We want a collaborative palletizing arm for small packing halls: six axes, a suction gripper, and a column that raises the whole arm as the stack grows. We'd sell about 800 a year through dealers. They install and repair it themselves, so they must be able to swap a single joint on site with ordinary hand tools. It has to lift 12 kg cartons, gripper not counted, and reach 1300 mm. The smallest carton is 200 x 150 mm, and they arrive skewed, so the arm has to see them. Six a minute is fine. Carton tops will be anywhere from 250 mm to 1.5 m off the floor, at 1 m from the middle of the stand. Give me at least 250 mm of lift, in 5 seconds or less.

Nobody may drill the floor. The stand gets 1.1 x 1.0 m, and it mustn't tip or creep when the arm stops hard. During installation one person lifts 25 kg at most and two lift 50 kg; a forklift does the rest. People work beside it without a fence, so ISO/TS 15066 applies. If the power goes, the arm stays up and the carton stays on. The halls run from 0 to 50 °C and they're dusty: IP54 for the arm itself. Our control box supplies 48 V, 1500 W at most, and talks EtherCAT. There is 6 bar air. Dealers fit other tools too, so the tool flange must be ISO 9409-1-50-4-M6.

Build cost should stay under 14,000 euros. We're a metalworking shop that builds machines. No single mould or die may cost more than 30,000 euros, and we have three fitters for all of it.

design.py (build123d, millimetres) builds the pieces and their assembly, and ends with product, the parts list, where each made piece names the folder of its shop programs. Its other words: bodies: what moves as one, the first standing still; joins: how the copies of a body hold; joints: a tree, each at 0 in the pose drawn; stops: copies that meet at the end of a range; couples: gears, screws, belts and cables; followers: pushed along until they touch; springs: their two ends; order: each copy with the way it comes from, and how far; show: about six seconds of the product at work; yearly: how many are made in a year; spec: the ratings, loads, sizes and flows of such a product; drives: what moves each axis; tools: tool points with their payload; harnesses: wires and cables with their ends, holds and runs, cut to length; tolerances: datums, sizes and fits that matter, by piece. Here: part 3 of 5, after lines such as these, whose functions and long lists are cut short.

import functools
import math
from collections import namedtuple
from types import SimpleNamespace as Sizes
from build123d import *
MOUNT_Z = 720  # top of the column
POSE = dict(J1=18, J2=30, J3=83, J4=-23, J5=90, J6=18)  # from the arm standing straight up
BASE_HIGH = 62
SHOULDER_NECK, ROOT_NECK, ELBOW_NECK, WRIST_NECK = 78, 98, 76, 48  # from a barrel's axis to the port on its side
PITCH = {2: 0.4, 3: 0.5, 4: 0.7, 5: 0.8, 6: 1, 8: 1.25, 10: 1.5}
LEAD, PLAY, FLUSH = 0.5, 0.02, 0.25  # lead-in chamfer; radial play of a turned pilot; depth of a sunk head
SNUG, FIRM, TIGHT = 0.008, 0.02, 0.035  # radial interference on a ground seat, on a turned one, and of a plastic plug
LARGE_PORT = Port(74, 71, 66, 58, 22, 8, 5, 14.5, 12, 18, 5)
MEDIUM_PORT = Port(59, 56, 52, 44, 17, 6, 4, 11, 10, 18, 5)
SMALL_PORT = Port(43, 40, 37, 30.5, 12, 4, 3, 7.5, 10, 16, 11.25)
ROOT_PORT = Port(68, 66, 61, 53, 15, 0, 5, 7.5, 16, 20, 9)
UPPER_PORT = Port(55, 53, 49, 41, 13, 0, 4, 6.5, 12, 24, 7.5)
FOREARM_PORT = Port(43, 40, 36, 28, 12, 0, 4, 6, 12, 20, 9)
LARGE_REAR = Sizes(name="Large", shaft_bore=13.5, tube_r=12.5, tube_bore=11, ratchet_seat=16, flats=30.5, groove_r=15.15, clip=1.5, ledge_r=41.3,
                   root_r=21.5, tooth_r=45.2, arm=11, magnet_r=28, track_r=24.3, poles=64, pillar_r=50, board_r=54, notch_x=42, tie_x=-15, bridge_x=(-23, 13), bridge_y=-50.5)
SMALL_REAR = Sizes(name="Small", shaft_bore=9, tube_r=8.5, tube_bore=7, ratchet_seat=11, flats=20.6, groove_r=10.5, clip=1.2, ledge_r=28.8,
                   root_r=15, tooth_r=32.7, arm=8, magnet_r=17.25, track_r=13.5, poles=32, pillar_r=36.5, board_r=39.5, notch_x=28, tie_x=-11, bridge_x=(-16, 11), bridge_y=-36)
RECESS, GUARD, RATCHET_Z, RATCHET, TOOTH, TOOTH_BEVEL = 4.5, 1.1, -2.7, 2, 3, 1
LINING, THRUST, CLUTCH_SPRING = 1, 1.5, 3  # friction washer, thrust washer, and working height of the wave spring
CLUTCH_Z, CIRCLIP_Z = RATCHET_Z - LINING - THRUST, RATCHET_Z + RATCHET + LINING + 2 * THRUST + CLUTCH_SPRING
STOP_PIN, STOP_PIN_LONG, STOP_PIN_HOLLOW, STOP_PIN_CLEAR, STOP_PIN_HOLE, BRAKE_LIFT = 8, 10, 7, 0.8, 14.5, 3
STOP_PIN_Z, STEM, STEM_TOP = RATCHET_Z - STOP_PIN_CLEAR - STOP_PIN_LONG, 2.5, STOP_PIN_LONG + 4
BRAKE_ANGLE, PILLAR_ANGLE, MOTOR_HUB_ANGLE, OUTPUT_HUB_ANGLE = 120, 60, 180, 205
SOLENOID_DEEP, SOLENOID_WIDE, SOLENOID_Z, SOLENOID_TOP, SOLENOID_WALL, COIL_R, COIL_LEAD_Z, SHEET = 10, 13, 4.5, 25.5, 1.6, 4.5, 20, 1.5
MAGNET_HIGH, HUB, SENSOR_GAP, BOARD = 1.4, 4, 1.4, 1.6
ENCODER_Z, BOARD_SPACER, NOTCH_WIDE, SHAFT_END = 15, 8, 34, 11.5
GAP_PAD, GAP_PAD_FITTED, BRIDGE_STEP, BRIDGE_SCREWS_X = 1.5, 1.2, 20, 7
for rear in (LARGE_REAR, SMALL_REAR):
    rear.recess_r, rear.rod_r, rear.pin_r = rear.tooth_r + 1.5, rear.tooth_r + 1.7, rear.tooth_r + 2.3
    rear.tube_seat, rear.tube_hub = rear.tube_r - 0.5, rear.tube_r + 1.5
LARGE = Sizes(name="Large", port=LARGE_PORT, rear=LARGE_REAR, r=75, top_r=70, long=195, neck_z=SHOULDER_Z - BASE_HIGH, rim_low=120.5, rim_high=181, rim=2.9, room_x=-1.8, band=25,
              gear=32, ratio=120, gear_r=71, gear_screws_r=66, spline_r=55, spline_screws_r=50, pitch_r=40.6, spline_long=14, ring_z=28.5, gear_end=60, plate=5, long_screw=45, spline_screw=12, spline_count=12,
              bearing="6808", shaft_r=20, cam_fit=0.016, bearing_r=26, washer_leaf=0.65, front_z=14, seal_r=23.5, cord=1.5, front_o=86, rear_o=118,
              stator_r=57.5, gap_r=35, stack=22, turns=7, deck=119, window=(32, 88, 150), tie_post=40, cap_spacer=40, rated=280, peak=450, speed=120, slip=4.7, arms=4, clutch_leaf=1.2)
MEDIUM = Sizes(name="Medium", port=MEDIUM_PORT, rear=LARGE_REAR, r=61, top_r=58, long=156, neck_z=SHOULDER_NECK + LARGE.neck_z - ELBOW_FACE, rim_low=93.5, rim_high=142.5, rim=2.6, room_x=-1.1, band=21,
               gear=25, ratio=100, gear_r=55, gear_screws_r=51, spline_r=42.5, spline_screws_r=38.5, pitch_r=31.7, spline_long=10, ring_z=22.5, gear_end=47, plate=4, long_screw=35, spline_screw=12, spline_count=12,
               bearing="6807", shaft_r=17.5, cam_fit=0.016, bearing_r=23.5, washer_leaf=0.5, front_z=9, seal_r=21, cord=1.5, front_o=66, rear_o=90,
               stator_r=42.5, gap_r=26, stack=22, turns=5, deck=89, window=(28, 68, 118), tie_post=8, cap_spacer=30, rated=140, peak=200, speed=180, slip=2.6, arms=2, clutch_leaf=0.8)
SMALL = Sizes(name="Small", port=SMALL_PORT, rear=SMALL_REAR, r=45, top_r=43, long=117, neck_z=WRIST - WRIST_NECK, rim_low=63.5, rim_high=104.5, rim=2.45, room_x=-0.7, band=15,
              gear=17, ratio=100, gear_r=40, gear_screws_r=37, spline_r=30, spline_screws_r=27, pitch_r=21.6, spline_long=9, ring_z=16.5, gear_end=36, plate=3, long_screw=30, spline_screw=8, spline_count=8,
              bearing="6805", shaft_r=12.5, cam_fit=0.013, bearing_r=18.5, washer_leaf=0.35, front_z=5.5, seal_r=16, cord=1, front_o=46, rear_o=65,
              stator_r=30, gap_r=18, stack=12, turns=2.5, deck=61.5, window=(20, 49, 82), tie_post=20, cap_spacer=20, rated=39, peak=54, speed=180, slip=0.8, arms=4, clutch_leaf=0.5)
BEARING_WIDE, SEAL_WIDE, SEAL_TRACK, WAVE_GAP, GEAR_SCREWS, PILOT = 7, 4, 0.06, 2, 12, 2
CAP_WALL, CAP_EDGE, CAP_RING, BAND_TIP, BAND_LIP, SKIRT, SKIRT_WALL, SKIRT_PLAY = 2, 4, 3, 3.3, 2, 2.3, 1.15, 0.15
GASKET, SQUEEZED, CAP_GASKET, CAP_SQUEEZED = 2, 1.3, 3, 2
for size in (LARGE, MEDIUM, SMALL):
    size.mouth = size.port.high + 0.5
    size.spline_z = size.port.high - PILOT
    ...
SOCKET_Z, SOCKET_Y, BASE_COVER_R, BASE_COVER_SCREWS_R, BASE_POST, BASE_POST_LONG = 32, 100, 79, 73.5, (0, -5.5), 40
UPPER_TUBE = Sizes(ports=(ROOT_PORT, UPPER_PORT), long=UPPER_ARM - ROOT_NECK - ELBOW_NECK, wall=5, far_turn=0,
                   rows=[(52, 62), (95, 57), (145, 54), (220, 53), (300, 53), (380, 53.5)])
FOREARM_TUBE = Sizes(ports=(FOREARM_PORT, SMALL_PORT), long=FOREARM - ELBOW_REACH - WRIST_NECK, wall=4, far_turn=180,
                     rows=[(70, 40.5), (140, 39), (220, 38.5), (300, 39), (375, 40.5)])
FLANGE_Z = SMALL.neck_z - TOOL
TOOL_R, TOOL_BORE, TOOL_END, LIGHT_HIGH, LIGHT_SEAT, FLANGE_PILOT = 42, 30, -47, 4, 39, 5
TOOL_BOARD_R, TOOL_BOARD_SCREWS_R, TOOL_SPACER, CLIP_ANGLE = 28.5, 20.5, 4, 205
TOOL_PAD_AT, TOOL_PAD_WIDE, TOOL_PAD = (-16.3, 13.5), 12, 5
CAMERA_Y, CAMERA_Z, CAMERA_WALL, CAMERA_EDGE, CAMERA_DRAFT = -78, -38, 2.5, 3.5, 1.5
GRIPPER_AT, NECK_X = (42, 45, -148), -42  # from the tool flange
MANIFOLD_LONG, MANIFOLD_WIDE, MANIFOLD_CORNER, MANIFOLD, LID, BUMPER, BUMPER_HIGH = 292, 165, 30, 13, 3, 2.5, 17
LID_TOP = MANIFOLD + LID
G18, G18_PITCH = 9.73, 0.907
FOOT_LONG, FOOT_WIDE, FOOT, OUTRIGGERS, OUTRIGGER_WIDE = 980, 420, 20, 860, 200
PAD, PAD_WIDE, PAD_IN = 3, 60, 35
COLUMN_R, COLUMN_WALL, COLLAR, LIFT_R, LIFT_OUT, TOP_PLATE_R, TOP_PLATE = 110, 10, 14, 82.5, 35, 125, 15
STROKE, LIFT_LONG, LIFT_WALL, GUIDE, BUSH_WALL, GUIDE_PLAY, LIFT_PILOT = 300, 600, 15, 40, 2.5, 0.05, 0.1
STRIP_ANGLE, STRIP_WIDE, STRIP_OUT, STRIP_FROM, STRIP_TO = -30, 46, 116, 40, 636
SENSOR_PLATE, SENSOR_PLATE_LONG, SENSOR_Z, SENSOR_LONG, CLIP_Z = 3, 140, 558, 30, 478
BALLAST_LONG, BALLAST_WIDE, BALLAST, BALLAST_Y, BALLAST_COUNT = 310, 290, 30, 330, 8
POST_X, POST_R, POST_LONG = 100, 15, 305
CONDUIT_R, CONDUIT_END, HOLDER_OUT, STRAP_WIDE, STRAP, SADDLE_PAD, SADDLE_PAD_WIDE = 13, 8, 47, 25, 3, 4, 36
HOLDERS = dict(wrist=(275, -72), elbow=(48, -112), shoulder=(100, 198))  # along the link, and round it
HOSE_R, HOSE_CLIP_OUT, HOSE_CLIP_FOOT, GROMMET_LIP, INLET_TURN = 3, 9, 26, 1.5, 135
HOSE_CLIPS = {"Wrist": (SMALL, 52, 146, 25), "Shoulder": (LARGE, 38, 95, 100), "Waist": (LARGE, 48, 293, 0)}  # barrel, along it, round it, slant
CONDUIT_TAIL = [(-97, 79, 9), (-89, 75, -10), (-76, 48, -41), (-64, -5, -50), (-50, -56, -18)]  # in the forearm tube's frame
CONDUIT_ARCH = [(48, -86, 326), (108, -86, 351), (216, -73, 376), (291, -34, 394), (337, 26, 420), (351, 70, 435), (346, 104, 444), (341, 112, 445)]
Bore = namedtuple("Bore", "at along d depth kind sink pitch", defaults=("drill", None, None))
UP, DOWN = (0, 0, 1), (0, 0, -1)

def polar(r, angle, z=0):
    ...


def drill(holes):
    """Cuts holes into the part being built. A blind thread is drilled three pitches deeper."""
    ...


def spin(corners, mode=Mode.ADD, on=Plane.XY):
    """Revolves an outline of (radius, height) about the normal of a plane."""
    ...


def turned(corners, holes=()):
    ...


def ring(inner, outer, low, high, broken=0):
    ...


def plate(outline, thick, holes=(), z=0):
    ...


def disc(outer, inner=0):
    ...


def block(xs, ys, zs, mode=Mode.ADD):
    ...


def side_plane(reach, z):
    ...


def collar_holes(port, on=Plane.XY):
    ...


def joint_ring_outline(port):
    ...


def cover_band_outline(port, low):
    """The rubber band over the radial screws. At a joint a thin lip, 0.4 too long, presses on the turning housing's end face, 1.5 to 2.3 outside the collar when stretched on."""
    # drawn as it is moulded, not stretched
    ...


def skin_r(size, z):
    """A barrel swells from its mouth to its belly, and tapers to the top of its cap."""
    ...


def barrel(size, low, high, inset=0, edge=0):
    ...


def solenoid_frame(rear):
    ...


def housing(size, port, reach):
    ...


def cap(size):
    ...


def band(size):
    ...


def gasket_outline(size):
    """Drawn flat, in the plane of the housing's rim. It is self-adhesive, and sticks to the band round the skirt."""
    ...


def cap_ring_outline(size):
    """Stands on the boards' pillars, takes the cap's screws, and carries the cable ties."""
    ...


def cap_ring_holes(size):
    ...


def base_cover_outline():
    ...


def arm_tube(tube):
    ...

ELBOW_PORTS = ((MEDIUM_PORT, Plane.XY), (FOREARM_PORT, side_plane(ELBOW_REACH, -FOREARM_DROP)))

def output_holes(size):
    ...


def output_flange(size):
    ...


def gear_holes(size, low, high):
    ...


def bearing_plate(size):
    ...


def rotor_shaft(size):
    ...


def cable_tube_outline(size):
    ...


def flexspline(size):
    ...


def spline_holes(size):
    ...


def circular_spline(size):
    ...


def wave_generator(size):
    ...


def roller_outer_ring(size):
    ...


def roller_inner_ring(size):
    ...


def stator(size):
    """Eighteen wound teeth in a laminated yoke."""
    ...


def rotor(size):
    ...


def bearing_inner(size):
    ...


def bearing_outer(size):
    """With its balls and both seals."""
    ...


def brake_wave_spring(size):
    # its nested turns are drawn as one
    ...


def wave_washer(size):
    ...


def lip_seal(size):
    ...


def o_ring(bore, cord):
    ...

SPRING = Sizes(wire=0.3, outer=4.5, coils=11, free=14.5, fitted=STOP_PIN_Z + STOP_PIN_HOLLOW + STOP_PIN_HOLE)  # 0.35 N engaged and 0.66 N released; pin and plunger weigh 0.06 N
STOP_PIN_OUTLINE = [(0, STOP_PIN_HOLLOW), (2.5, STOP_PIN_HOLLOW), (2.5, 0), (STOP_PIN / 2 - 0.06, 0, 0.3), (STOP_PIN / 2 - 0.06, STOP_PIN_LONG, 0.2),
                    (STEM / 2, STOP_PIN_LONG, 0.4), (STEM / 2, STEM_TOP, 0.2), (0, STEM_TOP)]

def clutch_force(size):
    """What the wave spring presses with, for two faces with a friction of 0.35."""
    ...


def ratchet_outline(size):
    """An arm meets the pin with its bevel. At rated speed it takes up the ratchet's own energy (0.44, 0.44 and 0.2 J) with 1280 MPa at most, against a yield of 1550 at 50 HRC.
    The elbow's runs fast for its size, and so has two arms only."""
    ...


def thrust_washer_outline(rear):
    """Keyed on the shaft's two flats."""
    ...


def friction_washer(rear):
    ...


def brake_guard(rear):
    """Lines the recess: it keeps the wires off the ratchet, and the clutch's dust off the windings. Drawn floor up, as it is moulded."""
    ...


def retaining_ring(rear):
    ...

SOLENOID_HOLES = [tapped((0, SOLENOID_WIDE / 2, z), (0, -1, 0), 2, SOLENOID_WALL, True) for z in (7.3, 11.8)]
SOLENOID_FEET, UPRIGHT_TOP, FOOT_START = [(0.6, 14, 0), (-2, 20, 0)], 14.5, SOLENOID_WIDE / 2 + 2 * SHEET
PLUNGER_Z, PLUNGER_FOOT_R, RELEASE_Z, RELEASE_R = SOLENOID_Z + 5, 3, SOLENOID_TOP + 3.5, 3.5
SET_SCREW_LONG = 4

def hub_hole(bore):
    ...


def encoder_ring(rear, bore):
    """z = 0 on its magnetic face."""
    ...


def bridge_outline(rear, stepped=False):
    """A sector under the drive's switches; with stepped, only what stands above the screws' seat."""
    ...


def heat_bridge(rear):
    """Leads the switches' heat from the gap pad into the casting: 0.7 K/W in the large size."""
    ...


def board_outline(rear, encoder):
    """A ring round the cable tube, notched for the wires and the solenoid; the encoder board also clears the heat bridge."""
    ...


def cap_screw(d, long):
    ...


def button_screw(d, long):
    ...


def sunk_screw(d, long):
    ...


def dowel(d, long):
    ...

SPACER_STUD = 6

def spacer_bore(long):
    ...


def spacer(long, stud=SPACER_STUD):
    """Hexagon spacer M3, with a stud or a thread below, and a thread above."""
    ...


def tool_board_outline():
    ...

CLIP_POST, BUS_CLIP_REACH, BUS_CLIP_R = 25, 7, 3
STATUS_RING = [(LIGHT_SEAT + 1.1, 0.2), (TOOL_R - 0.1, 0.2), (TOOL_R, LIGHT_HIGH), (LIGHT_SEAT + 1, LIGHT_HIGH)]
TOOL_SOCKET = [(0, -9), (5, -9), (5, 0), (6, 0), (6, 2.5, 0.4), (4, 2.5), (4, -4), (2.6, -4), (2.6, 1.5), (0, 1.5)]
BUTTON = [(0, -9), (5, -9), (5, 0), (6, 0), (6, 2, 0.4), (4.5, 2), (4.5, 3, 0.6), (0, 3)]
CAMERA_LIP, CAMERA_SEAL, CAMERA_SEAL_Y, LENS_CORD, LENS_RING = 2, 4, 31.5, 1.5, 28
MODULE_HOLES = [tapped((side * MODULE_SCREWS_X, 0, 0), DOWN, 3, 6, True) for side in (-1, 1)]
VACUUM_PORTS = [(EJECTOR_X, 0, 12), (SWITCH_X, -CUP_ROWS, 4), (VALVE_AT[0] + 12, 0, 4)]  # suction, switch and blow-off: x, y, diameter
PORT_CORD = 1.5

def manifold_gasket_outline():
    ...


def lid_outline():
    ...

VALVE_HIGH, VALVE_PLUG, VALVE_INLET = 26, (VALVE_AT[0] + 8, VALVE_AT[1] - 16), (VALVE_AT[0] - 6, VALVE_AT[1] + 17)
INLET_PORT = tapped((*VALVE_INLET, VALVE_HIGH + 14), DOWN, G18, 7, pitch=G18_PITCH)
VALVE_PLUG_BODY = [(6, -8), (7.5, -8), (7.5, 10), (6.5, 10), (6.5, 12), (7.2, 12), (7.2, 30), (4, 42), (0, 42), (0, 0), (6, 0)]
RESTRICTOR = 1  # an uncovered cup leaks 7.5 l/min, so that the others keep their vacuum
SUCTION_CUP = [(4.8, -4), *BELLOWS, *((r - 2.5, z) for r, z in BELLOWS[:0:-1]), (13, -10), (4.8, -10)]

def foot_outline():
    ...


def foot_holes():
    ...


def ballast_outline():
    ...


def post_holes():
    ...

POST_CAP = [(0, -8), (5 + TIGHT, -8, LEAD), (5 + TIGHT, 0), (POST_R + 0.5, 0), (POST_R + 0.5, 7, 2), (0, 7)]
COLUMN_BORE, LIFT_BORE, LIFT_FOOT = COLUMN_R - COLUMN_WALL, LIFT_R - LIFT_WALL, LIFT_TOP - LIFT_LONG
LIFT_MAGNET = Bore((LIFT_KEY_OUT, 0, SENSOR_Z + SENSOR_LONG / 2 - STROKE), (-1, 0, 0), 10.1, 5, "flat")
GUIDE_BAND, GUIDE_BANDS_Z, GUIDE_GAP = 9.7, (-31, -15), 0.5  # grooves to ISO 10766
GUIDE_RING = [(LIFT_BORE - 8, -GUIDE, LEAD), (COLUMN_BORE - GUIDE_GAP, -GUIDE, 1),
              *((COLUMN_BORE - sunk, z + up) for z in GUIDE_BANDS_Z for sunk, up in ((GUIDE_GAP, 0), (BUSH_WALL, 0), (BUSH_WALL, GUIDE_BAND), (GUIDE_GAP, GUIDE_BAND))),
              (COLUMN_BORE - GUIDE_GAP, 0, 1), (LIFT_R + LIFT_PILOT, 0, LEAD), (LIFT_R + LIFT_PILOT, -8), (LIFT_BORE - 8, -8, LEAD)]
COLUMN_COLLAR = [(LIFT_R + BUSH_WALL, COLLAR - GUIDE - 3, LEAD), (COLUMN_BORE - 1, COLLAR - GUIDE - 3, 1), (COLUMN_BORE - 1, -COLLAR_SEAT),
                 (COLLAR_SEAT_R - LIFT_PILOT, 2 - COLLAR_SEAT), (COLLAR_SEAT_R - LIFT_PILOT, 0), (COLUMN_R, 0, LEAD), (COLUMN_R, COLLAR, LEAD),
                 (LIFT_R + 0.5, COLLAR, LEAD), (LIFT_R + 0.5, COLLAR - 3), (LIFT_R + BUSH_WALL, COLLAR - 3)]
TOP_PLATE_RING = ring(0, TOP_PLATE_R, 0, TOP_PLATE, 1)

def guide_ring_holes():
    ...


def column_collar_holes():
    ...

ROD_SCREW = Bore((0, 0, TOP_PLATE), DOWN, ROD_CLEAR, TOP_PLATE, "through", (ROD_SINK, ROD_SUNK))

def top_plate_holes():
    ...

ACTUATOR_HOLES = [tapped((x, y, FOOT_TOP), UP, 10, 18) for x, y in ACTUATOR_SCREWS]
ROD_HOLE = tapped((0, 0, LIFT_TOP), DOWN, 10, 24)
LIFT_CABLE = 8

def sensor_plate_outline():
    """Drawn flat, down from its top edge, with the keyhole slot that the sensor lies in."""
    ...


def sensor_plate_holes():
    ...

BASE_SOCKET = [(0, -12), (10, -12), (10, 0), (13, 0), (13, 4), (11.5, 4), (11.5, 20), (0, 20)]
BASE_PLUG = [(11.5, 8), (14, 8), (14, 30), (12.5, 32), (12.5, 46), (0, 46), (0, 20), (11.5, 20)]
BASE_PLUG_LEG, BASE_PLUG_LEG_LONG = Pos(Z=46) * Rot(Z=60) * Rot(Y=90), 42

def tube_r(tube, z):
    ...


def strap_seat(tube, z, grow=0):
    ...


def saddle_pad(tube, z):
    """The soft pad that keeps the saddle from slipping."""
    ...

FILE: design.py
def strap(tube, z):
    """Webbing drawn tight round the arm, with the saddle that carries the holder, and the buckle beside it."""
    r = tube_r(tube, z)
    pad = saddle_pad(tube, z)
    with BuildPart() as piece:
        spin(strap_seat(tube, z, STRAP))
        with BuildSketch():
            Polygon((r - 12, -27), (r + 14, -17), (r + 14, 17), (r - 12, 27), align=None)
            with PolarLocations(r + 3, 1, 52):
                RectangleRounded(10, 18, 2)
        extrude(amount=STRAP_WIDE / 2, both=True)
        spin(strap_seat(tube, z), Mode.SUBTRACT)
        add(pad, mode=Mode.SUBTRACT)
    return piece.part


def holder_seat(name, tube):
    along, angle = HOLDERS[name]
    return Pos(Z=along) * Rot(Z=angle) * Pos(X=tube_r(tube, along) + HOLDER_OUT)


@functools.cache
def conduit_line():
    """From the elbow through both holders of the forearm, and in an arch over the wrist."""
    a, b, c, d = (holder_seat(name, FOREARM_TUBE).position + (0, 0, side * (STRAP_WIDE / 2 + 0.5)) for name in ("elbow", "wrist") for side in (-1, 1))
    with BuildLine() as line:
        tail = Line(*CONDUIT_TAIL[:2])
        Spline(*CONDUIT_TAIL[1:], a, tangents=[tail % 1, UP], tangent_scalars=[1, 1])
        Line(a, b)
        Spline(b, c, tangents=[UP, UP], tangent_scalars=[0.6, 0.6])
        Line(c, d)
        Spline(d, *CONDUIT_ARCH[:-1], tangents=[UP, (Vector(CONDUIT_ARCH[-1]) - CONDUIT_ARCH[-2]).normalized()], tangent_scalars=[1, 1])
        Line(*CONDUIT_ARCH[-2:])
    return line.wire()


def make_conduit():
    # the fine corrugations are left smooth
    line, radii, skin = conduit_line(), (CONDUIT_R, CONDUIT_R - 1.5), []
    planes = [Plane(line @ 0, z_dir=line % 0)]
    for edge in line.order_edges():
        count = 1 if edge.geom_type == GeomType.LINE else math.ceil(edge.length / 14)
        for t in (k / count for k in range(1, count + 1)):
            planes.append(Plane(edge @ t, planes[-1].y_dir.cross(edge % t), edge % t))
        skin += [face for r in radii for face in Shell.make_loft([Wire.make_circle(r, plane) for plane in planes[-count - 1:]]).faces()]
    with BuildPart() as piece:
        add(Solid(Shell(skin + [(planes[k] * disc(*radii)).face() for k in (0, -1)])).fix())
    return piece.part


def make_hose_holder():
    """With the screw hole in its hinged lid, and the lid's seam on both faces."""
    with BuildPart() as piece:
        with BuildSketch():
            Circle(CONDUIT_R + 12)
            Rectangle(HOLDER_OUT - 14, 34, align=(Align.MAX, Align.CENTER))
            Rectangle(20, CONDUIT_R + 13, align=(Align.CENTER, Align.MAX))
            Circle(CONDUIT_R, mode=Mode.SUBTRACT)
        extrude(amount=STRAP_WIDE / 2, both=True)
        drill([Bore((CONDUIT_R + 12, 0, 0), (-1, 0, 0), 8, 5)])
        with Locations([(0, 0, side * STRAP_WIDE / 2) for side in (-1, 1)]):
            Box(0.8, 2 * CONDUIT_R + 30, 1.6, mode=Mode.SUBTRACT)
    return piece.part


def grommet(r):
    """Its lip grips the hose, and lets it lean."""
    return turned([(HOSE_R, 0), (r, 0), (r, CONDUIT_END), (r - 1.8, CONDUIT_END), (r - 1.8, 2 * GROMMET_LIP), (HOSE_R, GROMMET_LIP)])


def hose_clip_seat(name):
    """In the barrel's frame: x points away from the skin, z along the hose."""
    size, z, angle, slant = HOSE_CLIPS[name]
    return Rot(Z=angle) * Pos(skin_r(size, z) + HOSE_CLIP_OUT, 0, z) * Rot(X=-slant)


def hose_clip(name):
    """A snap eye on a foot, whose foam tape follows the barrel."""
    size = HOSE_CLIPS[name][0]
    skin = hose_clip_seat(name).inverse() * barrel(size, size.mouth, size.long)
    with BuildPart() as piece:
        with BuildSketch(Plane.YZ.offset(2 - HOSE_CLIP_OUT)):
            Circle(HOSE_CLIP_FOOT / 2)
        extrude(amount=-5)
        with BuildSketch():
            Circle(HOSE_R + 2)
            Rectangle(HOSE_CLIP_OUT - 1, 2 * HOSE_R + 2, align=(Align.MAX, Align.CENTER))
            Circle(HOSE_R, mode=Mode.SUBTRACT)
        extrude(amount=6, both=True)
        add(skin, mode=Mode.SUBTRACT)
    return piece.part


def make_holder_latch():
    with BuildPart() as piece:
        block((-13, 15), (-CONDUIT_R - 21, -CONDUIT_R - 13), (-9, 9))
        fillet(piece.edges().filter_by(Axis.Y), 3)
    return piece.part


# ================================================================ the pieces that come in sizes, and the plain ones
def make_foot_plate():
    with BuildPart() as piece:
        extrude(foot_outline().faces(), FOOT)
        chamfer(piece.edges().group_by(Axis.Z)[-1], LEAD)
        drill(foot_holes())
    return piece.part


def make_column_collar():
    return turned(COLUMN_COLLAR, column_collar_holes())


def make_lift_bush():
    return turned(ring(LIFT_R + GUIDE_PLAY, LIFT_R + BUSH_WALL + TIGHT, 0, GUIDE, LEAD))


def make_guide_ring():
    return turned(GUIDE_RING, guide_ring_holes())


def make_guide_band():
    # the gap between its ends is left out
    return turned(ring(COLUMN_BORE - BUSH_WALL, COLUMN_BORE - GUIDE_PLAY, 0, GUIDE_BAND - 0.2))


def make_lift_magnet():
    return turned(ring(0, 5, 0, LIFT_MAGNET.depth))


def make_sensor_plate():
    return plate(sensor_plate_outline(), SENSOR_PLATE, sensor_plate_holes())


def make_top_plate():
    return turned(TOP_PLATE_RING, [*top_plate_holes(), ROD_SCREW])


def make_ballast_plate():
    return plate(ballast_outline(), BALLAST)


def make_ballast_post():
    return turned(ring(0, POST_R, 0, POST_LONG), post_holes())


def make_post_cap():
    return turned(POST_CAP)


def make_base_cover():
    return plate(base_cover_outline(), 2)


def make_base_tie_post():
    return spacer(BASE_POST_LONG, 0)


def make_base_socket():
    return turned(BASE_SOCKET)


def make_base_plug():
    with BuildPart() as piece:
        spin(BASE_PLUG)
        with Locations(BASE_PLUG_LEG.position):
            Sphere(13)
        spin([(0, 0), (11.5, 0), (11.5, 30), (9, BASE_PLUG_LEG_LONG), (0, BASE_PLUG_LEG_LONG)], on=Plane(BASE_PLUG_LEG))
    return piece.part


def make_waist_housing():
    return housing(LARGE, LARGE_PORT, SHOULDER_NECK)


def make_shoulder_housing():
    return housing(LARGE, ROOT_PORT, ROOT_NECK)


def make_elbow_housing():
    return housing(MEDIUM, UPPER_PORT, ELBOW_NECK)


def make_wrist_housing():
    return housing(SMALL, SMALL_PORT, WRIST_NECK)


def make_upper_arm_tube():
    return arm_tube(UPPER_TUBE)


def make_forearm_tube():
    return arm_tube(FOREARM_TUBE)


def make_root_cover_band():
    return turned(cover_band_outline(ROOT_PORT, 0))


def make_upper_arm_cover_band():
    return turned(cover_band_outline(UPPER_PORT, 0))


def make_forearm_cover_band():
    return turned(cover_band_outline(FOREARM_PORT, 0))


def make_large_cap():
    return cap(LARGE)


def make_large_slanted_band():
    return band(LARGE)


def make_large_cap_gasket():
    return plate(gasket_outline(LARGE), CAP_GASKET)


def make_large_cap_ring():
    return plate(cap_ring_outline(LARGE), CAP_RING, cap_ring_holes(LARGE))


def make_large_joint_ring():
    return turned(joint_ring_outline(LARGE_PORT))


def make_large_cover_band():
    return turned(cover_band_outline(LARGE_PORT, LARGE_PORT.ring))


def make_large_output_flange():
    return output_flange(LARGE)


def make_large_bearing_plate():
    return bearing_plate(LARGE)


def make_large_rotor_shaft():
    return rotor_shaft(LARGE)


def make_large_cable_tube():
    return turned(cable_tube_outline(LARGE))


def make_large_flexspline():
    return flexspline(LARGE)


def make_large_circular_spline():
    return circular_spline(LARGE)


def make_large_wave_generator():
    return wave_generator(LARGE)


def make_large_roller_bearing_outer_ring():
    return roller_outer_ring(LARGE)


def make_large_roller_bearing_inner_ring():
    return roller_inner_ring(LARGE)


def make_large_stator():
    return stator(LARGE)


def make_large_rotor():
    return rotor(LARGE)

def make_large_ball_bearing_inner_ring():
    return bearing_inner(LARGE)


def make_large_ball_bearing_outer_ring():
    return bearing_outer(LARGE)


def make_large_wave_washer():
    return wave_washer(LARGE)


def make_large_lip_seal():
    return lip_seal(LARGE)


def make_large_brake_wave_spring():
    return brake_wave_spring(LARGE)


def make_large_front_o_ring():
    return o_ring(LARGE.front_o, LARGE.cord)


def make_large_rear_o_ring():
    return o_ring(LARGE.rear_o, LARGE.cord)


def make_medium_cap():
    return cap(MEDIUM)


def make_medium_slanted_band():
    return band(MEDIUM)


def make_medium_cap_gasket():
    return plate(gasket_outline(MEDIUM), CAP_GASKET)


def make_medium_cap_ring():
    return plate(cap_ring_outline(MEDIUM), CAP_RING, cap_ring_holes(MEDIUM))


def make_medium_joint_ring():
    return turned(joint_ring_outline(MEDIUM_PORT))


def make_medium_cover_band():
    return turned(cover_band_outline(MEDIUM_PORT, MEDIUM_PORT.ring))


def make_medium_output_flange():
    return output_flange(MEDIUM)


def make_medium_bearing_plate():
    return bearing_plate(MEDIUM)


def make_medium_rotor_shaft():
    return rotor_shaft(MEDIUM)


def make_medium_cable_tube():
    return turned(cable_tube_outline(MEDIUM))


def make_medium_flexspline():
    return flexspline(MEDIUM)


def make_medium_circular_spline():
    return circular_spline(MEDIUM)


def make_medium_wave_generator():
    return wave_generator(MEDIUM)


def make_medium_roller_bearing_outer_ring():
    return roller_outer_ring(MEDIUM)


def make_medium_roller_bearing_inner_ring():
    return roller_inner_ring(MEDIUM)


def make_medium_stator():
    return stator(MEDIUM)


def make_medium_rotor():
    return rotor(MEDIUM)


def make_medium_ball_bearing_inner_ring():
    return bearing_inner(MEDIUM)


def make_medium_ball_bearing_outer_ring():
    return bearing_outer(MEDIUM)


def make_medium_wave_washer():
    return wave_washer(MEDIUM)


def make_medium_lip_seal():
    return lip_seal(MEDIUM)


def make_medium_brake_wave_spring():
    return brake_wave_spring(MEDIUM)


def make_medium_front_o_ring():
    return o_ring(MEDIUM.front_o, MEDIUM.cord)


def make_medium_rear_o_ring():
    return o_ring(MEDIUM.rear_o, MEDIUM.cord)


def make_small_cap():
    return cap(SMALL)


def make_small_slanted_band():
    return band(SMALL)


def make_small_cap_gasket():
    return plate(gasket_outline(SMALL), CAP_GASKET)


def make_small_cap_ring():
    return plate(cap_ring_outline(SMALL), CAP_RING, cap_ring_holes(SMALL))


def make_small_joint_ring():
    return turned(joint_ring_outline(SMALL_PORT))


def make_small_cover_band():
    return turned(cover_band_outline(SMALL_PORT, SMALL_PORT.ring))


def make_small_output_flange():
    return output_flange(SMALL)


def make_small_bearing_plate():
    return bearing_plate(SMALL)


def make_small_rotor_shaft():
    return rotor_shaft(SMALL)


def make_small_cable_tube():
    return turned(cable_tube_outline(SMALL))


def make_small_flexspline():
    return flexspline(SMALL)


def make_small_circular_spline():
    return circular_spline(SMALL)


def make_small_wave_generator():
    return wave_generator(SMALL)


def make_small_roller_bearing_outer_ring():
    return roller_outer_ring(SMALL)


def make_small_roller_bearing_inner_ring():
    return roller_inner_ring(SMALL)


def make_small_stator():
    return stator(SMALL)


def make_small_rotor():
    return rotor(SMALL)


def make_small_ball_bearing_inner_ring():
    return bearing_inner(SMALL)


def make_small_ball_bearing_outer_ring():
    return bearing_outer(SMALL)


def make_small_wave_washer():
    return wave_washer(SMALL)


def make_small_lip_seal():
    return lip_seal(SMALL)


def make_small_brake_wave_spring():
    return brake_wave_spring(SMALL)


def make_small_front_o_ring():
    return o_ring(SMALL.front_o, SMALL.cord)


def make_small_rear_o_ring():
    return o_ring(SMALL.rear_o, SMALL.cord)


def make_large_brake_guard():
    return brake_guard(LARGE_REAR)


def make_large_thrust_washer():
    return plate(thrust_washer_outline(LARGE_REAR), THRUST)


def make_large_friction_washer():
    return friction_washer(LARGE_REAR)


def make_large_brake_ratchet():
    return plate(ratchet_outline(LARGE), RATCHET)


def make_medium_brake_ratchet():
    return plate(ratchet_outline(MEDIUM), RATCHET)


def make_large_retaining_ring():
    return retaining_ring(LARGE_REAR)


def make_large_motor_encoder_ring():
    return encoder_ring(LARGE_REAR, LARGE_REAR.ratchet_seat)


def make_large_output_encoder_ring():
    return encoder_ring(LARGE_REAR, LARGE_REAR.tube_r)


def make_large_encoder_board():
    return plate(board_outline(LARGE_REAR, True), BOARD)


def make_large_heat_bridge():
    return heat_bridge(LARGE_REAR)


def make_large_thermal_pad():
    return plate(bridge_outline(LARGE_REAR, True), GAP_PAD)


def make_large_drive_board():
    return plate(board_outline(LARGE_REAR, False), BOARD)


def make_medium_drive_board():
    return plate(board_outline(LARGE_REAR, False), BOARD)


def make_small_brake_guard():
    return brake_guard(SMALL_REAR)


def make_small_thrust_washer():
    return plate(thrust_washer_outline(SMALL_REAR), THRUST)


def make_small_friction_washer():
    return friction_washer(SMALL_REAR)


def make_small_brake_ratchet():
    return plate(ratchet_outline(SMALL), RATCHET)


def make_small_retaining_ring():
    return retaining_ring(SMALL_REAR)


def make_small_motor_encoder_ring():
    return encoder_ring(SMALL_REAR, SMALL_REAR.ratchet_seat)


def make_small_output_encoder_ring():
    return encoder_ring(SMALL_REAR, SMALL_REAR.tube_r)


def make_small_encoder_board():
    return plate(board_outline(SMALL_REAR, True), BOARD)


def make_small_heat_bridge():
    return heat_bridge(SMALL_REAR)


def make_small_thermal_pad():
    return plate(bridge_outline(SMALL_REAR, True), GAP_PAD)


def make_small_drive_board():
    return plate(board_outline(SMALL_REAR, False), BOARD)


def make_brake_spring():
    return turned(ring(SPRING.outer / 2 - SPRING.wire, SPRING.outer / 2, 0, SPRING.fitted))


def make_stop_pin():
    return turned(STOP_PIN_OUTLINE)


def make_tool_board():
    return plate(tool_board_outline(), BOARD)


def make_status_ring():
    return turned(STATUS_RING)


def make_status_light():
    return turned(ring(LIGHT_SEAT + PLAY, LIGHT_SEAT + 0.9, 0.2, LIGHT_HIGH - 0.2))


def make_digital_socket():
    return turned(TOOL_SOCKET)


def make_analog_socket():
    return turned(TOOL_SOCKET)


def make_teach_button():
    return turned(BUTTON)


def make_board_sleeve():
    return turned(ring(1.6, 3, 0, TOOL_SPACER))


def make_lens_o_ring():
    return o_ring(LENS_RING, LENS_CORD)


def make_manifold_gasket():
    return plate(manifold_gasket_outline(), GASKET)


def make_manifold_lid():
    return plate(lid_outline(), LID)


def make_ejector_o_ring():
    return o_ring(VACUUM_PORTS[0][2] + 2, PORT_CORD)


def make_switch_o_ring():
    return o_ring(VACUUM_PORTS[1][2] + 2, PORT_CORD)


def make_valve_o_ring():
    return o_ring(VACUUM_PORTS[2][2] + 2, PORT_CORD)


def make_valve_plug():
    return turned(VALVE_PLUG_BODY)


def make_suction_cup():
    return turned(SUCTION_CUP)


def make_wrist_strap():
    return strap(FOREARM_TUBE, HOLDERS["wrist"][0])


def make_elbow_strap():
    return strap(FOREARM_TUBE, HOLDERS["elbow"][0])


def make_shoulder_strap():
    return strap(UPPER_TUBE, HOLDERS["shoulder"][0])


def make_wrist_saddle_pad():
    return saddle_pad(FOREARM_TUBE, HOLDERS["wrist"][0])


def make_elbow_saddle_pad():
    return saddle_pad(FOREARM_TUBE, HOLDERS["elbow"][0])


def make_shoulder_saddle_pad():
    return saddle_pad(UPPER_TUBE, HOLDERS["shoulder"][0])


def make_conduit_end():
    return grommet(CONDUIT_R - 1.2)


def make_holder_grommet():
    return grommet(CONDUIT_R + 0.3)


def make_wrist_hose_clip():
    return hose_clip("Wrist")


def make_shoulder_hose_clip():
    return hose_clip("Shoulder")


def make_waist_hose_clip():
    return hose_clip("Waist")


def make_screw_m2x3():
    return cap_screw(2, 3)


def make_screw_m3x8():
    return cap_screw(3, 8)


def make_screw_m3x10():
    return cap_screw(3, 10)


def make_screw_m3x25():
    return cap_screw(3, 25)


def make_screw_m3x30():
    return cap_screw(3, 30)


def make_screw_m4x12():
    return cap_screw(4, 12)


def make_screw_m4x30():
    return cap_screw(4, 30)


def make_screw_m4x35():
    return cap_screw(4, 35)


def make_screw_m5x12():
    return cap_screw(5, 12)


def make_screw_m5x20():
    return cap_screw(5, 20)


def make_screw_m5x45():
    return cap_screw(5, 45)


def make_screw_m6x16():
    return cap_screw(6, 16)


def make_screw_m6x20():
    return cap_screw(6, 20)


def make_thread_lock_screw_m10x20():
    return cap_screw(10, 20)


def make_screw_m10x30():
    return cap_screw(10, 30)


def make_button_screw_m3x6():
    return button_screw(3, 6)


def make_button_screw_m3x8():
    return button_screw(3, 8)


def make_button_screw_m3x12():
    return button_screw(3, 12)


def make_button_screw_m4x16():
    return button_screw(4, 16)


def make_sunk_screw_m3x10():
    return sunk_screw(3, 10)


def make_sunk_screw_m4x10():
    return sunk_screw(4, 10)


def make_sunk_screw_m4x12():
    return sunk_screw(4, 12)


def make_sunk_screw_m5x12():
    return sunk_screw(5, 12)


def make_sunk_screw_m5x16():
    return sunk_screw(5, 16)


def make_sunk_screw_m10x35():
    return sunk_screw(10, 35)


def make_spacer_m3x8():
    return spacer(8)


def make_spacer_m3x15():
    return spacer(15)


def make_spacer_m3x20():
    return spacer(20)


def make_spacer_m3x30():
    return spacer(30)


def make_spacer_m3x40():
    return spacer(40)


def make_dowel_6x12():
    return dowel(6, 12)


def make_washer_m10():
    return turned(ring(5.25, 10, 0, 2))


# ================================================================ list of pieces
CAP_SCREWS = [(2, 3), (3, 8), (3, 10), (3, 25), (3, 30), (4, 12), (4, 30), (4, 35), (5, 12), (5, 20), (5, 45), (6, 16), (6, 20), (10, 30)]
SUNK_SCREWS = [(3, 10), (4, 10), (4, 12), (5, 12), (5, 16), (10, 35)]
BUTTON_SCREWS = [(3, 6), (3, 8), (3, 12), (4, 16)]
# Screws in metal are set with threadlocker, and sockets and cup nipples with thread sealant; neither is drawn
GREY, CAP_GREY, BASE_GREY, COLUMN_GREY = "#55585d paint", "#585c63 plastic", "#7f8b95 paint", "#87909a paint"
ALUMINIUM, CASTING, STEEL, BRIGHT = "aluminium 6061-T6", "aluminium A356", "mild steel S235", "aluminium"
SPONGE = "foam"  # soft closed-cell EPDM
PIECES = {}


def made(name, material, finish, **more):
    PIECES[name] = {"folder": name.lower().replace(" ", "_"), "material": material, "finish": finish, **more}


def bought(name, sold_as, finish=None, grams=None, material=None, **more):
    PIECES[name] = {key: value for key, value in dict(bought=sold_as, finish=finish, grams=grams, material=material, **more).items() if value}


def thread(male, d, pitch, start, end):
    return {"male": male, "d": d, "pitch": pitch, "from": [0, 0, start], "to": [0, 0, end]}


def threads(holes):
    return [{"male": False, "d": h.d, "pitch": h.pitch, "from": list(h.at), "to": list(Vector(h.at) + Vector(h.along) * h.depth)} for h in holes]


for name in ("Foot plate", "Column tube", "Ballast plate"):
    made(name, STEEL, COLUMN_GREY)
made("Ballast post", STEEL, "#dcdff0 paint")
for name in ("Column collar", "Top plate", "Tool body", "Tool flange", "Camera bracket", "Gripper adapter", "Neck block", "Gripper neck", "Manifold", "Manifold lid", "Base cover", "Sensor plate"):
    made(name, ALUMINIUM, BRIGHT)
made("Lift tube", ALUMINIUM, "steel")
made("Guide ring", ALUMINIUM, BRIGHT)
made("Lift key", "phosphor bronze", "bronze")
made("Side strip", "aluminium 6063-T6", BRIGHT)
made("Base", CASTING, BASE_GREY)
for name in ("Waist housing", "Shoulder housing", "Elbow housing", "Wrist housing", "Upper arm tube", "Elbow", "Forearm tube"):
    made(name, CASTING, GREY)
for name in ("Root", "Upper arm", "Forearm", "Large", "Medium", "Small"):
    made(f"{name} cover band", "rubber NBR", "#4b4e53 plastic")
for size, gear_grams, stator_grams, rotor_grams, motor in ((LARGE, 2950, 1150, 330, "3.6 N m 750 W"), (MEDIUM, 1300, 610, 165, "2 N m 600 W"), (SMALL, 560, 170, 42, "0.5 N m 160 W")):
    n, gear = size.name, f"strain wave reducer size {size.gear}, {size.ratio}:1, high torque hat type with crossed roller bearing, input bore {2 * (size.shaft_r + 1):g} H6"
    motor = f"frameless servo motor {2 * size.stator_r:g} x {size.stack}, 48 V {motor}, with thermistor"
    made(f"{n} cap", "PC-ABS", CAP_GREY)
    made(f"{n} slanted band", "PC-ABS", "#d4d7e2 paint")
    made(f"{n} drive board", "FR4", "green plastic")
    made(f"{n} cap gasket", SPONGE, "#45484d plastic")
    made(f"{n} rotor shaft", "alloy steel 42CrMo4", "steel")
    made(f"{n} brake ratchet", "spring steel", "blackened steel")
    made(f"{n} output flange", "aluminium 7075-T6", BRIGHT)
    for part in ("cap ring", "joint ring", "bearing plate", "cable tube"):
        made(f"{n} {part}", ALUMINIUM, BRIGHT)
    for part, share in (("flexspline", 0.045), ("circular spline", 0.19), ("wave generator", 0.055), ("roller bearing outer ring", 0.44), ("roller bearing inner ring", 0.27)):
        bought(f"{n} {part}", gear, "steel", round(gear_grams * share), "steel", threads=threads(spline_holes(size)) if part == "circular spline" else None)
    bought(f"{n} stator", motor, "copper", stator_grams)
    bought(f"{n} rotor", motor, "blackened steel", rotor_grams)
    for part in ("inner", "outer"):
        bought(f"{n} ball bearing {part} ring", f"ball bearing {size.bearing}-2RS C3, {2 * size.shaft_r:g} x {2 * size.bearing_r:g} x {BEARING_WIDE}", "steel", material="steel")
    bought(f"{n} wave washer", f"bearing preload wave washer {2 * size.bearing_r:g}, {size.washer_leaf} thick, free height 3.2, working height {WAVE_GAP}", "blackened steel", material="spring steel", flexible=True)
    bought(f"{n} brake wave spring", f"nested wave spring washer for shaft {2 * size.rear.ratchet_seat}, free height 5, {clutch_force(size):g} N at {CLUTCH_SPRING}, for a brake torque of {size.slip} N m",
           "blackened steel", material="spring steel", flexible=True)
    bought(f"{n} lip seal", f"shaft lip seal G {2 * size.shaft_r:g}x{2 * size.seal_r:g}x{SEAL_WIDE} NBR", "black rubber", material="rubber NBR")
    for part, bore in (("front", size.front_o), ("rear", size.rear_o)):
        bought(f"{n} {part} O-ring", f"ORING {bore}x{size.cord}")
for rear in (LARGE_REAR, SMALL_REAR):
    n = rear.name
    made(f"{n} thrust washer", "spring steel", "blackened steel")
    made(f"{n} brake guard", "PC", "black plastic")
    made(f"{n} heat bridge", ALUMINIUM, BRIGHT)
    made(f"{n} encoder board", "FR4", "green plastic")
    bought(f"{n} friction washer", f"friction lining washer {2 * rear.root_r:g} x {2 * rear.ratchet_seat} x {LINING}", "#6b5a45 plastic", material="phenolic laminate")
    bought(f"{n} thermal pad", f"insulating thermal gap pad {GAP_PAD} mm, 5 W/mK, adhesive on one side", "#b9a6c4 plastic", material="silicone")
    bought(f"{n} retaining ring", f"retaining ring DIN 471 {2 * rear.ratchet_seat}x{rear.clip}", "blackened steel", material="spring steel", flexible=True)
    for part, bore in (("motor", rear.ratchet_seat), ("output", rear.tube_r)):
        bought(f"{n} {part} encoder ring", f"absolute magnetic encoder ring {2 * rear.magnet_r:g}, nonius with {rear.poles} and {rear.poles - 1} pole pairs, on a steel hub {2 * bore:g}",
               "blackened steel", material="steel", threads=threads([hub_hole(bore)]))
made("Stop pin", "alloy steel 42CrMo4", "blackened steel")
made("Brake spring", "spring steel", "steel")
made("Solenoid bracket", "stainless steel 304", "stainless steel")
SOLENOID = f"open-frame push solenoid actuator 12 V 1.5 W, stroke {BRAKE_LIFT}, with through plunger"
bought("Brake solenoid", SOLENOID, "zinc steel", 14, threads=threads(SOLENOID_HOLES))
bought("Solenoid plunger", SOLENOID, "steel", 2.8)
bought("Base tie post", f"hexagon spacer M3 x {BASE_POST_LONG}, female at both ends", "zinc steel", material="steel",
       threads=[thread(False, 3, 0.5, BASE_POST_LONG, BASE_POST_LONG - spacer_bore(BASE_POST_LONG))])
bought("Bus clip", "P-clip 4 for M3", "black plastic", material="PA6")
bought("Clip post", f"hexagon spacer M3 x {CLIP_POST}, male and female, stud {2 * SPACER_STUD}", "zinc steel", material="steel",
       threads=[thread(True, 3, 0.5, 0, -2 * SPACER_STUD), thread(False, 3, 0.5, CLIP_POST, CLIP_POST - spacer_bore(CLIP_POST))])
made("Tool board", "FR4", "green plastic")
made("Status ring", "PC", "#a9c4ff plastic")
made("Camera back", "PC-ABS", "#c9cde0 paint")
made("Camera front", "PC-ABS", "#c9cde0 paint")
made("Gripper cover", "ABS", "#e6e6f2 plastic")
made("Manifold gasket", SPONGE, "black rubber")
made("Camera seal", "rubber EPDM", "#b5b9c9 plastic")
made("Gripper bumper", "rubber EPDM", "black rubber")
bought("Status light", "flexible RGB LED strip 24 V 1 W", "white plastic", 2, flexible=True)
bought("Digital socket", "M8 panel socket 8-pin, 24 V 1.5 A", "blackened steel", 6, threads=[thread(True, 10, 1, 0, -9), thread(False, 8, 1, 2.5, -4)])
bought("Analog socket", "M8 panel socket 5-pin, 24 V 1.5 A", "blackened steel", 6, threads=[thread(True, 10, 1, 0, -9)])
bought("Teach button", "sealed push button M10, 24 V", "stainless steel", 5, threads=[thread(True, 10, 1, 0, -9)])
bought("Tool plug", "M8 angled plug 8-pin", "black plastic", 8, threads=[thread(True, 8, 1, -3.5, 2.5)])
bought("Board sleeve", f"spacer sleeve 3.2 x 6 x {TOOL_SPACER}", "brass", material="brass")
bought("Tool thermal pad", f"soft insulating thermal gap pad {TOOL_PAD} mm, 5 W/mK, adhesive on one side", "#b9a6c4 plastic", material="silicone")
bought("Camera module", "5 megapixel autofocus colour camera with ring light and 100BASE-T1 link, 24 V 4 W", "black plastic", 95, threads=threads(MODULE_HOLES))
bought("Lens O-ring", f"ORING {LENS_RING}x{LENS_CORD}")
bought("Ejector", "multi-stage vacuum ejector, 6 bar, 300 l/min", "black plastic", 190)
bought("Check valve", "vacuum non-return valve cartridge 12", "white plastic", material="acetal (POM)")
PORT_SEALS = dict(zip(("Ejector O-ring", "Switch O-ring", "Valve O-ring"), VACUUM_PORTS))
for name, (_, _, d) in PORT_SEALS.items():
    bought(name, f"ORING {d + 2}x{PORT_CORD}")
bought("Silencer", "exhaust silencer, plug-in 20", "#5a5c66 plastic", 25)
bought("Gripper valve", "twin solenoid valve 24 V 2 W, suction normally open and blow-off normally closed, with M12 socket and inlet G1/8", BRIGHT, 110,
       threads=[{"male": True, "d": 12, "pitch": 1, "from": [*VALVE_PLUG, VALVE_HIGH + 10], "to": [*VALVE_PLUG, VALVE_HIGH + 20]}, *threads([INLET_PORT])])
bought("Air inlet fitting", "push-in swivel fitting 45 degrees, G1/8 to hose 6", BRIGHT, 9, threads=[thread(True, G18, G18_PITCH, 0, -6)])
bought("Valve plug", "M12 plug 5-pin", "black plastic", 15, threads=[thread(False, 12, 1, -8, 0)])
bought("Vacuum switch", "vacuum switch with display, 24 V", "#8d9099 plastic", 35)
bought("Cup nipple", f"barbed suction cup nipple G1/8 with flow restrictor {RESTRICTOR} mm", BRIGHT, 4, "aluminium", threads=[thread(True, G18, G18_PITCH, 0, 6.5)])
bought("Suction cup", "bellows suction cup 40, 2.5 folds", "#087a5a plastic", 13, "rubber")
for name in ("Wrist", "Elbow", "Shoulder"):
    bought(f"{name} strap", "conduit clip 26 with strap", "black rubber", 35, "rubber")  # rubber-lined webbing with a buckle, drawn as a closed ring
    bought(f"{name} saddle pad", "conduit clip 26 with strap", "#9c3f2c plastic", material="silicone")
bought("Hose holder", "conduit clip 26 with strap", "black plastic", 40, "PA6")
bought("Holder latch", "conduit clip 26 with strap", "#b8432a plastic", 4, "PA6")
bought("Conduit", "corrugated protective hose 26 x 23", "black plastic", 70, "PA6", flexible=True)
bought("Conduit end", "conduit end grommet 23 x 6", "black rubber", 3, "rubber")
bought("Holder grommet", "conduit end grommet 26 x 6", "black rubber", 3, "rubber")
for name in HOSE_CLIPS:
    bought(f"{name} hose clip", "self-adhesive hose clip 6", "black plastic", 3, "PA6")
bought("Floor pad", f"self-adhesive anti-slip machine pad {PAD_WIDE} x {PAD_WIDE} x {PAD}", "black rubber", material="rubber NBR")
bought("Post cap", "push-in end cap 30", "white plastic", 6, "HDPE")  # its ribbed stem is drawn plain
LIFT_FORCE, LIFT_PEAK, LIFT_SPEED = 2000, 3000, 80  # 0.65 N m lasting through 3:1 on a lead of 5 mm, at 82%
ACTUATOR = f"in-line ball screw linear actuator with servo drive and brake, 48 V 200 W, {LIFT_FORCE} N, stroke {STROKE}"
bought("Lift actuator", ACTUATOR, BRIGHT, 4600, threads=threads(ACTUATOR_HOLES))
bought("Lift rod", ACTUATOR, "chrome", 1200, threads=threads([ROD_HOLE]))
bought("Lift bush", f"PTFE-lined wrapped plain bearing bush ISO 3547, {2 * LIFT_R:g} x {2 * (LIFT_R + BUSH_WALL):g} x {GUIDE}", "steel", material="steel")
bought("Guide band", f"PTFE piston guide strip {GUIDE_BAND} x {BUSH_WALL}, cut from the roll", "white plastic", material="PTFE", flexible=True)
bought("Lift magnet", "neodymium disc magnet 10 x 5", "zinc steel", 3)
bought("Cable gland", f"cable gland M16 for cable {LIFT_CABLE}", "black plastic", 7, "PA6", threads=[thread(True, 16, 1.5, 0, -9)])
bought("Column sensor", "magnetic slot sensor 24 V", "#d29a6e plastic", 8)
bought("Strip clip", "self-adhesive cable clip 4", "black plastic", 5, "PA6")
bought("Base socket", "M23 hybrid panel socket 16-pin, 48 V 28 A", "zinc steel", 60, threads=[thread(True, 20, 1.5, 0, -12), thread(True, 23, 1, 8, 20)])
bought("Base plug", "M23 angled hybrid plug 16-pin, 48 V 28 A", "black plastic", 90, threads=[thread(False, 23, 1, 8, 20)])
for d, long in CAP_SCREWS:
    bought(f"Screw M{d}x{long}", f"ISO4762 M{d}x{long}")
for d, long in SUNK_SCREWS:
    bought(f"Sunk screw M{d}x{long}", f"ISO10642 M{d}x{long}")
for d, long in BUTTON_SCREWS:
    bought(f"Button screw M{d}x{long}", f"ISO7380 M{d}x{long}", "blackened steel")
for long in (BOARD_SPACER, ENCODER_Z, SMALL.cap_spacer, MEDIUM.cap_spacer, LARGE.cap_spacer):
    bought(f"Spacer M3x{long}", f"hexagon spacer M3 x {long}, male and female", "zinc steel", material="steel",
           threads=[thread(True, 3, 0.5, 0, -SPACER_STUD), thread(False, 3, 0.5, long, long - spacer_bore(long))])
bought("Dowel 6x12", "ISO2338 6x12")
bought("Set screw M2x4", f"set screw DIN 913 M2x{SET_SCREW_LONG}, thread lock", "blackened steel", material="steel", threads=[thread(True, 2, PITCH[2], SET_SCREW_LONG, 0)])
bought("Thread lock screw M10x20", "ISO4762 M10x20")
bought("Washer M10", "ISO7089 M10")

# ================================================================ the chain of axes: each joint has the frame of its housing, and that of its output
BASE = Pos(Z=MOUNT_Z)
WRIST_PORT = side_plane(WRIST_NECK, SMALL.neck_z).location
OUT1 = BASE * Pos(Z=BASE_HIGH)
AT1 = OUT1 * Rot(Z=180 + POSE["J1"])
OUT2 = AT1 * side_plane(SHOULDER_NECK, LARGE.neck_z).location
AT2 = OUT2 * Rot(Z=-POSE["J2"])
UPPER_START = AT2 * side_plane(ROOT_NECK, LARGE.neck_z).location
UPPER_END = UPPER_START * Pos(Z=UPPER_TUBE.long) * Rot(X=180)
AT3 = UPPER_END * side_plane(ELBOW_NECK, MEDIUM.neck_z).location.inverse()
OUT3 = AT3 * Rot(Z=180 - POSE["J3"])
FOREARM_START = OUT3 * ELBOW_PORTS[1][1].location
FOREARM_END = FOREARM_START * Pos(Z=FOREARM_TUBE.long) * Rot(Y=180)
AT4 = FOREARM_END * WRIST_PORT.inverse()
OUT4 = AT4 * Rot(Z=POSE["J4"])
AT5 = OUT4 * WRIST_PORT.inverse()
OUT5 = AT5 * Rot(Z=-POSE["J5"])
AT6 = OUT5 * WRIST_PORT.inverse()
OUT6 = AT6 * Rot(Z=-90 - POSE["J6"])
FLANGE = OUT6 * Pos(Z=FLANGE_Z)
CAMERA = OUT6 * Pos(0, CAMERA_Y, CAMERA_Z)
GRIPPER = FLANGE * Pos(GRIPPER_AT)
GRIPPER_DECK = GRIPPER * Pos(Z=LID_TOP)
STRIP = Rot(Z=STRIP_ANGLE)
JOINTS = [Sizes(name=name, size=size, housing=piece, at=at, out=out, body=body, output=output, sense=sense, has={}) for name, size, piece, at, out, body, output, sense in (
    ("J1", LARGE, "Waist housing", AT1, OUT1, "shoulder", "base", 1),
    ("J2", LARGE, "Shoulder housing", AT2, OUT2, "upper arm", "shoulder", -1),
    ("J3", MEDIUM, "Elbow housing", AT3, OUT3, "upper arm", "forearm", -1),
    ("J4", SMALL, "Wrist housing", AT4, OUT4, "forearm", "wrist 1", 1),
    ("J5", SMALL, "Wrist housing", AT5, OUT5, "wrist 1", "wrist 2", -1),
    ("J6", SMALL, "Wrist housing", AT6, OUT6, "wrist 2", "tool", -1))]
J1, J2, J3, J4, J5, J6 = JOINTS
LINKS = ["stand", "base", "shoulder", "upper arm", "forearm", "wrist 1", "wrist 2", "tool"]

# ================================================================ copies, joins and the order of assembly
PLACES, BODIES = {name: [] for name in PIECES}, {link: [] for link in LINKS}
JOINS, AXES, MECHANISMS, COUPLES, DRIVES, FOLLOWERS, STOPS, SPRINGS = ([] for _ in range(8))
FLIP, WORLD = Rot(X=180), Pos()


def point(frame, *at):
    return [round(v, 3) for v in (frame * Pos(*at)).position]


def direction(frame, way):
    return [round(v, 6) for v in (frame * Pos(*way)).position - frame.position]


def place(piece, body, *locations):
    """Adds copies of a piece to a body, and gives their names."""
    names = [f"{piece}-{len(PLACES[piece]) + k + 1}" for k in range(len(locations))]
    PLACES[piece] += locations
    BODIES.setdefault(body, []).extend(names)
    return names


def latest(piece):
    return f"{piece}-{len(PLACES[piece])}"


def copies(piece, shape):
    return [location * shape for location in PLACES[piece]]


def screws(piece, body, frame, holes):
    """A screw in each hole, its head on the face or on the floor of the counterbore."""
    seats = [Plane(Vector(h.at) + Vector(h.along) * (h.sink[1] if h.sink else 0), z_dir=-Vector(h.along)) for h in holes]
    return place(piece, body, *(frame * seat.location for seat in seats))


def put(names, frame=WORLD, way=UP, travel=200):
    return {"put": names, "from": direction(frame, way), "travel": travel}


def stretch(names):
    """Rubber bands, guide strips and straps are opened, and let close on their seat."""
    return {"put": names, "in_place": "opened"}


def aside(name, first, steps, frame=WORLD, way=UP, travel=200):
    return [{"group": name, "steps": [{"put": first}, *steps]}, put(["@" + name], frame, way, travel)]


def join(names, others, how):
    JOINS.extend([name, other, how] for name, other in zip(names, others * len(names)))
    return names


def fasten_port(port, body, frame):
    return [put(screws(f"Sunk screw M{port.screw}x{port.screw_long}", body, frame, [hole]), frame, -Vector(hole.along), 20) for hole in collar_holes(port)]

def build_cartridge(j):
    """Gear, rotor shaft with its bearings, and bearing plate; the output flange follows the long screws, whose heads it covers."""
    size, n, at, spins = j.size, j.size.name, j.at, f"{j.name} rotor"
    flex, outer = place(f"{n} flexspline", j.body, at), place(f"{n} roller bearing outer ring", j.body, at)
    spline, inner = place(f"{n} circular spline", j.output, j.out), place(f"{n} roller bearing inner ring", j.output, j.out)
    shaft, back = place(f"{n} rotor shaft", spins, at), place(f"{n} bearing plate", j.body, at)
    cam = join(place(f"{n} wave generator", spins, at), shaft, "press")
    flange = place(f"{n} output flange", j.output, j.out)
    front, rear = (join(place(f"{n} ball bearing inner ring", spins, at * Pos(Z=z)), shaft, "press") + place(f"{n} ball bearing outer ring", body, at * Pos(Z=z))
                   for z, body in ((size.front_z, j.output), (size.rear_z, j.body)))
    magnets = join(place(f"{n} rotor", spins, at), shaft, "glue")
    join(rear[1:], back, "glue")
    sunk = 0.375 * size.cord
    j.has.update(rotor=magnets[0], cam=cam[0], flexspline=flex[0], spline=spline[0])
    return aside(f"{j.name} cartridge", flex + outer + spline + inner, [
        *aside(f"{j.name} shaft", shaft, [put(cam, at, DOWN), put(front, at, DOWN), put(rear, at)], at),
        *aside(f"{j.name} bearing plate", back, [
            # the seal's open side faces the gear's grease, and goes over the shaft on a fitting sleeve
            put(join(place(f"{n} lip seal", j.body, at * Pos(Z=size.plate_end - SEAL_WIDE)), back, "press"), at),
            put(place(f"{n} rear O-ring", j.body, at * Pos(Z=size.gear_end + sunk)), at, DOWN)], at),
        put(magnets, at)], at, DOWN) + [
        put(screws(f"Screw M{size.port.screw}x{size.long_screw}", j.body, at, gear_holes(size, size.ring_z, size.plate_end)), at, DOWN),
        *aside(f"{j.name} flange", flange, [
            put(join(place(f"{n} cable tube", j.output, j.out), flange, "press"), at),
            put(place(f"{n} wave washer", j.output, at * Pos(Z=size.front_z - WAVE_GAP)) + place(f"{n} front O-ring", j.output, at * Pos(Z=size.spline_z - sunk)), at)], at, DOWN),
        put(screws(f"Screw M{size.port.screw}x{size.spline_screw}", j.output, j.out, output_holes(size)), at, DOWN)]


def build_clutch(j):
    """The ratchet between its friction washers, pressed by the wave spring under the retaining ring."""
    n, deck, spins, slips = j.size.rear.name, j.at * Pos(Z=j.size.deck), f"{j.name} rotor", f"{j.name} brake ratchet"
    washer, lining = (f"{n} thrust washer", spins, THRUST), (f"{n} friction washer", spins, LINING)
    stack, z = [], CLUTCH_Z
    for piece, body, high in (washer, lining, (f"{j.size.name} brake ratchet", slips, RATCHET), lining, washer, (f"{j.size.name} brake wave spring", spins, CLUTCH_SPRING), washer, (f"{n} retaining ring", spins, 0)):
        stack.append(place(piece, body, deck * Pos(Z=z)))
        z += high
    join(stack[-1], [latest(f"{j.size.name} rotor shaft")], "snap")
    MECHANISMS.append({"name": slips, "type": "hinge", "on": spins, "moves": slips, "at": point(deck, 0, 0, RATCHET_Z + RATCHET / 2), "axis": direction(deck, UP), "holds_by": stack[3] + stack[2]})
    return [put(names, deck) for names in stack]


def build_brake(j, shell):
    """The brake stands released: the plunger is out, and holds the stop pin under the ratchet."""
    rear, deck, lifts, pushes = j.size.rear, j.at * Pos(Z=j.size.deck), f"{j.name} brake pin", f"{j.name} brake plunger"
    coil_at, pin_at = deck * solenoid_frame(rear), deck * Pos(polar(rear.pin_r, BRAKE_ANGLE))
    guard = join(place(f"{rear.name} brake guard", j.body, deck * Pos(Z=-RECESS) * Rot(Z=BRAKE_ANGLE + 180) * FLIP), shell, "glue")
    spring, pin = place("Brake spring", j.body, pin_at * Pos(Z=-STOP_PIN_HOLE)), place("Stop pin", lifts, pin_at * Pos(Z=STOP_PIN_Z))
    coil, plunger = place("Brake solenoid", j.body, coil_at), place("Solenoid plunger", pushes, coil_at)
    SPRINGS.append({"copy": spring[0], "from": [j.body, point(pin_at, 0, 0, -STOP_PIN_HOLE)], "to": [lifts, point(pin_at, 0, 0, STOP_PIN_Z + STOP_PIN_HOLLOW)]})
    # The plunger is held by the coil's current, not by friction, and the spring lifts pin and plunger together
    slide = {"type": "slide", "on": j.body, "axis": direction(deck, UP), "range": [0, BRAKE_LIFT]}
    MECHANISMS.extend([{"name": pushes, "moves": pushes, "at": point(coil_at, 0, 0, PLUNGER_Z + 5), **slide, "holds_by": coil + plunger},
                       {"name": lifts, "moves": lifts, "at": point(pin_at, 0, 0, STOP_PIN_Z + 4), **slide}])
    FOLLOWERS.append({"joint": lifts, "between": pin + plunger, "toward": 1})
    STOPS.extend({"joint": pushes, "at": end, "between": plunger + coil} for end in (0, BRAKE_LIFT))
    j.has.update(solenoid=coil[0], coil_at=coil_at)
    return [put(guard, deck), put(spring, deck), put(pin, deck), *build_clutch(j),
            *aside(f"{j.name} solenoid", place("Solenoid bracket", j.body, coil_at), [
                put(coil + plunger, coil_at, (0, -1, 0)), put(screws("Screw M2x3", j.body, coil_at * Pos(Y=SHEET), SOLENOID_HOLES), coil_at, (0, 1, 0))], deck),
            put(place("Button screw M3x6", j.body, *(coil_at * Pos(x, y, SHEET) for x, y, _ in SOLENOID_FEET)), deck)]
